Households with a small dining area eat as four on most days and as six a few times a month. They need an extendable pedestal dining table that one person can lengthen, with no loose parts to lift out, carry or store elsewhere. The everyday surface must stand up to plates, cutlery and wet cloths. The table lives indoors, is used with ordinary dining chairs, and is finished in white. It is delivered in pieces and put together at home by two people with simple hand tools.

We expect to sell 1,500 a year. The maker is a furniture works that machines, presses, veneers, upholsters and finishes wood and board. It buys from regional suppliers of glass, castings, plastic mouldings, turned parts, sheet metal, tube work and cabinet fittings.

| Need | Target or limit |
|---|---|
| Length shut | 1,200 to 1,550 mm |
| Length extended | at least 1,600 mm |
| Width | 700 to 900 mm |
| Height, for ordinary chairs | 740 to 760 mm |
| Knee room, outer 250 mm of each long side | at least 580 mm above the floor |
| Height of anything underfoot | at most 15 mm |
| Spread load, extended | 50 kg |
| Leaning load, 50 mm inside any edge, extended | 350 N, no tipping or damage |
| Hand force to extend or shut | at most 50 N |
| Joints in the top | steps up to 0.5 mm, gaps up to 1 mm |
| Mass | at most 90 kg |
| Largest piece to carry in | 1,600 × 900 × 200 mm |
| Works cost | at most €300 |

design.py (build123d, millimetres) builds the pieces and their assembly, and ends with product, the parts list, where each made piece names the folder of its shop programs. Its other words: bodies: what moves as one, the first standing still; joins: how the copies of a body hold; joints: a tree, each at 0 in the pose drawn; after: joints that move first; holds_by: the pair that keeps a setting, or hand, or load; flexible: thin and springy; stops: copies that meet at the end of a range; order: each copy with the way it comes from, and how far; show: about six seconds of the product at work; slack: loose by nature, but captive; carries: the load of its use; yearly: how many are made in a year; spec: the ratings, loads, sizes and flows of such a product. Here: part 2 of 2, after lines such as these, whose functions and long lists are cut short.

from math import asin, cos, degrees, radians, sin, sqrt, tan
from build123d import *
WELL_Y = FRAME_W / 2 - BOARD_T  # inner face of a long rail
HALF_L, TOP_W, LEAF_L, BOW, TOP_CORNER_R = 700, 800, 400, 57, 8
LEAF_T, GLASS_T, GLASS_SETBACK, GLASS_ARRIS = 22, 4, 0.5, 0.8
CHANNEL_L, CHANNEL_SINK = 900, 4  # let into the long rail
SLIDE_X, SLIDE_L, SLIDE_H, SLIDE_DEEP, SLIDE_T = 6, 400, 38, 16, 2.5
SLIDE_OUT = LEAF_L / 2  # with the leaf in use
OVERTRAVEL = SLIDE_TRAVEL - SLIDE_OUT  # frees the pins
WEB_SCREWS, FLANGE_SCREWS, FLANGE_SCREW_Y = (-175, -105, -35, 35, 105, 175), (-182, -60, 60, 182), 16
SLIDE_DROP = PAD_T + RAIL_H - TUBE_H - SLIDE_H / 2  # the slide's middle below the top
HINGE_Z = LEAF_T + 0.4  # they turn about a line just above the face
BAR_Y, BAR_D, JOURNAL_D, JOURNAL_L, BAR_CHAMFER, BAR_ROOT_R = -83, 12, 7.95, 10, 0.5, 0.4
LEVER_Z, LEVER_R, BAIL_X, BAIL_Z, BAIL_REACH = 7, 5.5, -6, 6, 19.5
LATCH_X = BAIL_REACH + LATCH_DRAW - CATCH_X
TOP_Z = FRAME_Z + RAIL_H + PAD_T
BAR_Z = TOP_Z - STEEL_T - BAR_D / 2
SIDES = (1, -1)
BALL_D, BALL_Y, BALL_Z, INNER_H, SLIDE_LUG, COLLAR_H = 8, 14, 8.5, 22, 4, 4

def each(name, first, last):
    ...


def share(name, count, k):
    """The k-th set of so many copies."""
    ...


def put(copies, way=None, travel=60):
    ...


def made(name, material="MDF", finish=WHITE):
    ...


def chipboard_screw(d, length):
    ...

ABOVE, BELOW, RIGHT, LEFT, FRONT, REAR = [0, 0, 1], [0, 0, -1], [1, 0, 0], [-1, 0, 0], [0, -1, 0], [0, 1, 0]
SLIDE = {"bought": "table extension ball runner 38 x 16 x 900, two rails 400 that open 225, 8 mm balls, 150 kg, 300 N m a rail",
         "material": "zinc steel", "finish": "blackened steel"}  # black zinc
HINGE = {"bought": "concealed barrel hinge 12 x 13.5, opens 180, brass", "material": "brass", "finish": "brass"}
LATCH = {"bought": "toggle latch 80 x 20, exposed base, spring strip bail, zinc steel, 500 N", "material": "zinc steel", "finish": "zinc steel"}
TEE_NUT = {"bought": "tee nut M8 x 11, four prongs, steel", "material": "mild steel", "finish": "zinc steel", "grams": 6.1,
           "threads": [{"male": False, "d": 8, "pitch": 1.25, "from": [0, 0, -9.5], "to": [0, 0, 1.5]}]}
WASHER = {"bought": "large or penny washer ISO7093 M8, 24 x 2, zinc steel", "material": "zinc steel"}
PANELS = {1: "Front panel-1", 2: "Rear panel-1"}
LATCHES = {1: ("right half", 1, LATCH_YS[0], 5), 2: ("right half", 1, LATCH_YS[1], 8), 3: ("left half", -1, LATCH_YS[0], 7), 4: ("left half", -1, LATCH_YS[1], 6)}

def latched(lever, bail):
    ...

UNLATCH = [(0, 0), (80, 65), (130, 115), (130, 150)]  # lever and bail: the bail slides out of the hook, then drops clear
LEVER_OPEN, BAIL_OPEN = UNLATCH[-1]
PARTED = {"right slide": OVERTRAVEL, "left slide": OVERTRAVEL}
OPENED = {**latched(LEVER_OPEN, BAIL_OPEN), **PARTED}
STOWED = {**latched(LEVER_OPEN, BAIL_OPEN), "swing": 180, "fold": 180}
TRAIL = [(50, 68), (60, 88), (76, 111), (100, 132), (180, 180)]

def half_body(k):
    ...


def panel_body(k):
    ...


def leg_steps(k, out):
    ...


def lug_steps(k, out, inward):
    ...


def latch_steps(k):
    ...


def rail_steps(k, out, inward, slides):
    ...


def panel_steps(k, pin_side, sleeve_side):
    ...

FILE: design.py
def half_steps(k, out, inward):
    return [{"group": f"half {k}", "steps": [
        put(f"Top board-{k}"), put(f"End strip-{k}", BELOW), put(share("Side strip", 2, k), BELOW), put(f"Glass bed-{k}", ABOVE), put(f"Glass-{k}", ABOVE),
        put(share("Alignment pin", 2, k) + share("Alignment sleeve", 2, k), inward)]},
        put(f"@half {k}", out, 450), put(share("Top screw", 8, k), BELOW)]


product = {
    "name": "Extendable pedestal dining table",
    "yearly": 1500,
    "pieces": {
        **made("Base face", "stainless steel 304", "stainless steel"),
        **made("Base core", "mild steel S235", "black paint"),
        **made("Outer cheek"), **made("Inner cheek"),
        **made("Back skin", "plywood"), **made("Belly skin", "plywood"),
        **made("Foot block", "plywood", "plywood"), **made("Head block", "plywood"),

        **made("Pedestal plate"), **made("Riser"), **made("Leaf rest"), **made("Long rail"),
        **made("Cross tube", "mild steel S235", "black paint"),
        **made("End plate", "mild steel S235", "black paint"),
        **made("Pivot lug", "mild steel S235", "black paint"),
        **made("Runner bracket", "mild steel S235", "black paint"),
        **made("Top board"), **made("End strip"), **made("Side strip"),
        **made("Front panel"), **made("Rear panel"), **made("Leaf strip"),
        **made("Swing bar", "mild steel S235", "zinc steel"),
        **made("Bar plate", "mild steel S235", "zinc steel"),
        "Glass": {"bought": "toughened glass 4 mm, white on its back, cut to shape, edges polished", "material": "glass", "finish": "#f3f4f6 paint"},
        "Glass bed": {"bought": "double-sided acrylic foam mounting sheet 0.5, white, cut to shape", "material": "foam", "finish": "#f3f4f6 plastic"},
        "Slide fixed rail": SLIDE, "Slide buffer": {**SLIDE, "material": "rubber", "finish": "black rubber"},
        "Slide moving rail": {**SLIDE, "threads": [{"male": False, "d": 5, "pitch": 0.8, "from": [SLIDE_L / 2 + x, 0, SLIDE_DEEP],
                                                    "to": [SLIDE_L / 2 + x, 0, SLIDE_DEEP - COLLAR_H]} for x in WEB_SCREWS]},
        "Hinge front barrel": HINGE, "Hinge rear barrel": HINGE,
        "Latch base": LATCH, "Latch lever": LATCH, "Latch bail": {**LATCH, "material": "spring steel", "flexible": True},
        "Catch plate": {**LATCH, "bought": "catch plate for toggle latch, 20 wide, zinc steel, 600 N"},
        "Lifting strap": {"bought": "case strap handle 180 x 24 with end caps", "material": "PVC", "finish": "#8a6f52 plastic"},  # one piece with its steel caps
        "Alignment pin": {"bought": "table leaf pin 8 x 24, brass", "material": "brass", "finish": "brass"},
        "Alignment sleeve": {"bought": "table leaf sleeve 8 x 10 x 14, brass", "material": "brass", "finish": "brass"},
        "Pivot bush": {"bought": "flanged plain bush 8 x 10 x 5.5, flange 15, plastic", "material": "filled pa6 with solid lubricant", "finish": "dark grey plastic"},
        "Floor pad": {"bought": "self-adhesive felt pad 40 x 3", "material": "felt", "finish": "black felt"},
        "Leaf bumper": {"bought": "self-adhesive felt pad 40 x 3", "material": "felt", "finish": "white felt"},
        "Rest felt": {"bought": "self-adhesive felt strip 380 x 60 x 3", "material": "felt", "finish": "white felt"},
        "Bar washer": {"bought": "rubber washer 8.4 x 16 x 3", "material": "rubber", "finish": "black rubber"},
        "Foot nut": TEE_NUT, "Head nut": TEE_NUT,
        "Rivet nut": {"bought": "blind rivet nut M8, flat head, sheet 0.5-3, steel", "material": "zinc steel", "finish": "zinc steel",
                      "threads": [{"male": False, "d": 8, "pitch": 1.25, "from": [0, 0, -8.5], "to": [0, 0, -16.5]}]},
        "Base bolt": {"bought": "ISO10642 M8x35"},  # all M8 bolts bear on wood, and are tightened to 5 N m
        "Plate bolt": {"bought": "ISO7380 M8x50", "finish": "blackened steel"},
        "Plate washer": {**WASHER, "finish": "blackened steel"},  # black zinc
        "Riser bolt": {"bought": "ISO4762 M8x100", "finish": "zinc steel"},
        "Riser washer": {**WASHER, "finish": "zinc steel"},
        "Spring washer": {"bought": "spring lock washer M8, DIN 127 B, 8.1 x 14.8 x 2", "material": "zinc steel", "finish": "zinc steel"},
        "Lug bolt": {"bought": "ISO7380 M6x55"}, "Lug washer": {"bought": "ISO7089 M6"}, "Lug nut": {"bought": "ISO7040 M6"},
        "Bracket screw": {"bought": "ISO7380 M5x8", "finish": "blackened steel"},
        "Rest screw": {"bought": "WOOD 4x45"},
        "Top screw": chipboard_screw(4, 16),
        **{f"{use} screw": chipboard_screw(4, 20) for use in ("Riser", "Frame", "Slide", "Bar", "Strap")},
        **{f"{use} screw": chipboard_screw(3, 15) for use in ("Latch", "Catch")},
    },
    "bodies": {
        "frame": ["Base core-1"],
        "right half": half_body(1), "left half": half_body(2),
        "front panel": panel_body(1) + ["Swing bar-1", "Lifting strap-1", *each("Bar plate", 1, 2), *each("Bar screw", 1, 8),
                                        *each("Strap screw", 1, 2), *each("Hinge front barrel", 1, 4)],
        "rear panel": panel_body(2) + each("Hinge rear barrel", 1, 4),
        **{f"{part} {k}": [f"Latch {part}-{k}"] for k in LATCHES for part in ("lever", "bail")},
    },
    "joins": [
        ["Base face-1", "Base core-1", "glue"],
        *[[pad, "Base core-1", "glue"] for pad in each("Floor pad", 1, 8)],
        *[[f"{inner}-{k}", f"{side} cheek-{k}", "glue"] for k in (1, 2) for side in ("Inner", "Outer")
          for inner in ("Foot block", "Head block", "Back skin", "Belly skin")],  # the skins are sprung into the rebates, and the glue keeps their curve
        *[[nut, f"{end} block-{k}", "glue"] for k in (1, 2) for end, n in (("Foot", 4), ("Head", 3)) for nut in share(f"{end} nut", n, k)],  # driven in with epoxy
        ["Rest felt-1", "Leaf rest-1", "glue"],
        *[[f"Slide buffer-{k}", f"Slide fixed rail-{k}", "glue"] for k in (1, 2)],  # it comes bonded in
        *[[barrel, PANELS[k], "glue"] for k, side in ((1, "front"), (2, "rear")) for barrel in each(f"Hinge {side} barrel", 1, 4)],
        *[[c, f"Cross tube-{k}", "weld"] for k in (1, 2) for c in share("End plate", 2, k)],  # MIG fillets
        *[[nut, f"Cross tube-{k}", "crimp"] for k in (1, 2) for nut in share("Rivet nut", 2, k)],  # drawn before they are set
        *[[f"Pivot bush-{k}", f"Pivot lug-{k}", "press"] for k in (1, 2)],  # sold oversize for an H7 seat, drawn to size
        *[[f"Bar plate-{k}", "Swing bar-1", "weld"] for k in (1, 2)],  # MIG, flare bevel
        *[[c, f"Top board-{k}", "glue"] for k in (1, 2) for c in (
            f"Glass bed-{k}", f"End strip-{k}", *share("Side strip", 2, k), *share("Alignment pin", 2, k), *share("Alignment sleeve", 2, k))],
        *[[f"Glass-{k}", f"Glass bed-{k}", "glue"] for k in (1, 2)],
        *[[c, PANELS[k], "glue"] for k in (1, 2) for c in (
            f"Leaf strip-{k}", *share("Leaf bumper", 2, k), *share("Alignment pin", 2, k + 2), *share("Alignment sleeve", 2, k + 2))],
    ],
    "joints": [
        # with the leaf in use a half runs only outward from 0; the latches, not the slides, keep the halves in place
        *[{"name": f"{side} slide", "type": "slide", "on": "frame", "moves": f"{side} half", "at": [s * SLIDE_L * 3 / 4, BALL_Z - WELL_Y - CHANNEL_SINK, TOP_Z - SLIDE_DROP],
           "axis": [s, 0, 0], "range": [-SLIDE_OUT, OVERTRAVEL], "after": STOWED} for side, s in (("right", 1), ("left", -1))],
        *[joint for k, (body, s, y, catch) in LATCHES.items() for joint in (
            {"name": f"lever {k}", "type": "hinge", "on": body, "moves": f"lever {k}", "at": [s * (LEAF_L / 2 + LATCH_X), s * y, TOP_Z - LEVER_Z],
             "axis": [0, s, 0], "range": [0, LEVER_OPEN], "after": {f"bail {k}": BAIL_OPEN}, "holds_by": [f"Latch bail-{k}", f"Catch plate-{catch}"]},
            {"name": f"bail {k}", "type": "hinge", "on": f"lever {k}", "moves": f"bail {k}", "at": [s * (LEAF_L / 2 + LATCH_X - BAIL_X), s * y, TOP_Z - BAIL_Z],
             "axis": [0, -s, 0], "slack": True})],
        # No stay: a hand leads the leaf, either folded first or with the rear panel trailing, and weight keeps it down at both ends
        {"name": "swing", "type": "hinge", "on": "frame", "moves": "front panel", "at": [0, BAR_Y, BAR_Z], "axis": LEFT,
         "range": [0, 180], "after": {**OPENED, "fold": 180}, "holds_by": "hand"},
        {"name": "fold", "type": "hinge", "on": "front panel", "moves": "rear panel", "at": [0, 0, TOP_Z + HINGE_Z], "axis": RIGHT,
         "range": [0, 180], "after": OPENED, "holds_by": "hand"},
    ],
    "stops": [
        *[{"joint": f"{side} slide", "at": end, "between": [f"Slide moving rail-{2 * k - 1}", f"Slide {part}-{k}"]}
          for side, k in (("right", 1), ("left", 2)) for end, part in ((-SLIDE_OUT, "buffer"), (OVERTRAVEL, "fixed rail"))],
        *[{"joint": f"lever {k}", "at": 0, "between": [f"Latch lever-{k}", f"Latch base-{k}"]} for k in LATCHES],
        {"joint": "swing", "at": 0, "between": ["Leaf bumper-1", "Long rail-1"]},
        {"joint": "swing", "at": 180, "between": ["Rear panel-1", "Rest felt-1"]},
        {"joint": "fold", "at": 0, "between": ["Leaf bumper-3", "Long rail-2"]},
        {"joint": "fold", "at": 180, "between": ["Rear panel-1", "Front panel-1"]},  # their outer edges meet 0.1 degree further on
    ],
    "order": [
        put("Base core-1"), put("Base face-1", ABOVE), put(each("Floor pad", 1, 8), BELOW),
        *leg_steps(1, FRONT), *leg_steps(2, REAR),
        put("Pedestal plate-1", ABOVE), put(each("Plate washer", 1, 6), ABOVE), put(each("Plate bolt", 1, 6), ABOVE),
        {"group": "top unit", "steps": [
            {"group": "bar", "steps": [put("Swing bar-1"), put(each("Bar plate", 1, 2), ABOVE)]}, put("@bar"),
            *lug_steps(1, RIGHT, LEFT), *lug_steps(2, LEFT, RIGHT),
            *rail_steps(1, FRONT, REAR, (1, 4)), *rail_steps(2, REAR, FRONT, (2, 3)),
            {"group": "risers", "steps": [put(each("Riser", 1, 2)), put("Leaf rest-1", ABOVE), put(each("Rest screw", 1, 4), ABOVE), put("Rest felt-1", ABOVE)]},
            put("@risers", BELOW), put(each("Riser screw", 1, 4), ABOVE),
            {"group": "leaf", "steps": [
                panel_steps(1, LEFT, RIGHT), put("@panel 1"), *[put([f"Hinge front barrel-{k}", f"Hinge rear barrel-{k}"], REAR) for k in range(1, 5)],
                panel_steps(2, RIGHT, LEFT), put("@panel 2", REAR), put("Lifting strap-1", BELOW), put(each("Strap screw", 1, 2), BELOW)]},
            put("@leaf", ABOVE), put(each("Bar screw", 1, 8), BELOW),
            *half_steps(1, RIGHT, LEFT), *half_steps(2, LEFT, RIGHT),
            put(each("Catch plate", 1, 8), BELOW), put(each("Catch screw", 1, 16), BELOW), *[step for k in LATCHES for step in latch_steps(k)]]},
        put("@top unit", ABOVE), put(each("Riser washer", 1, 4), BELOW), put(each("Spring washer", 1, 4), BELOW), put(each("Riser bolt", 1, 4), BELOW, 120),
    ],

    "show": [
        *[{"move": latched(*angles), "seconds": 0.2} for angles in UNLATCH[1:]],
        {"move": PARTED, "seconds": 0.5},
        *[{"move": {"swing": swing, "fold": fold}, "seconds": (swing - last) / 60, "steady": True} for (last, _), (swing, fold) in zip([(0, 0), *TRAIL], TRAIL)],
        {"move": {"right slide": -SLIDE_OUT, "left slide": -SLIDE_OUT}, "seconds": 1.4},
        *[{"move": latched(*angles), "seconds": 0.2} for angles in UNLATCH[-2::-1]],
    ],
    "carries": [{"on": ["Glass-1", "Glass-2", *PANELS.values()], "newtons": 590}],
    "spec": {"size": [2 * HALF_L + LEAF_L, TOP_W, TOP_Z + LEAF_T], "grams": 78000,
             "loads": [{"on": "Glass-1", "newtons": 400, "way": BELOW, "at": [x, y, TOP_Z + LEAF_T]}  # leaning on the end, and on each corner
                       for x, y in ((HALF_L + LEAF_L / 2 - 50, 0), *[(HALF_L + LEAF_L / 2 - BOW - 50, s * (TOP_W / 2 - 50)) for s in SIDES])]},
}
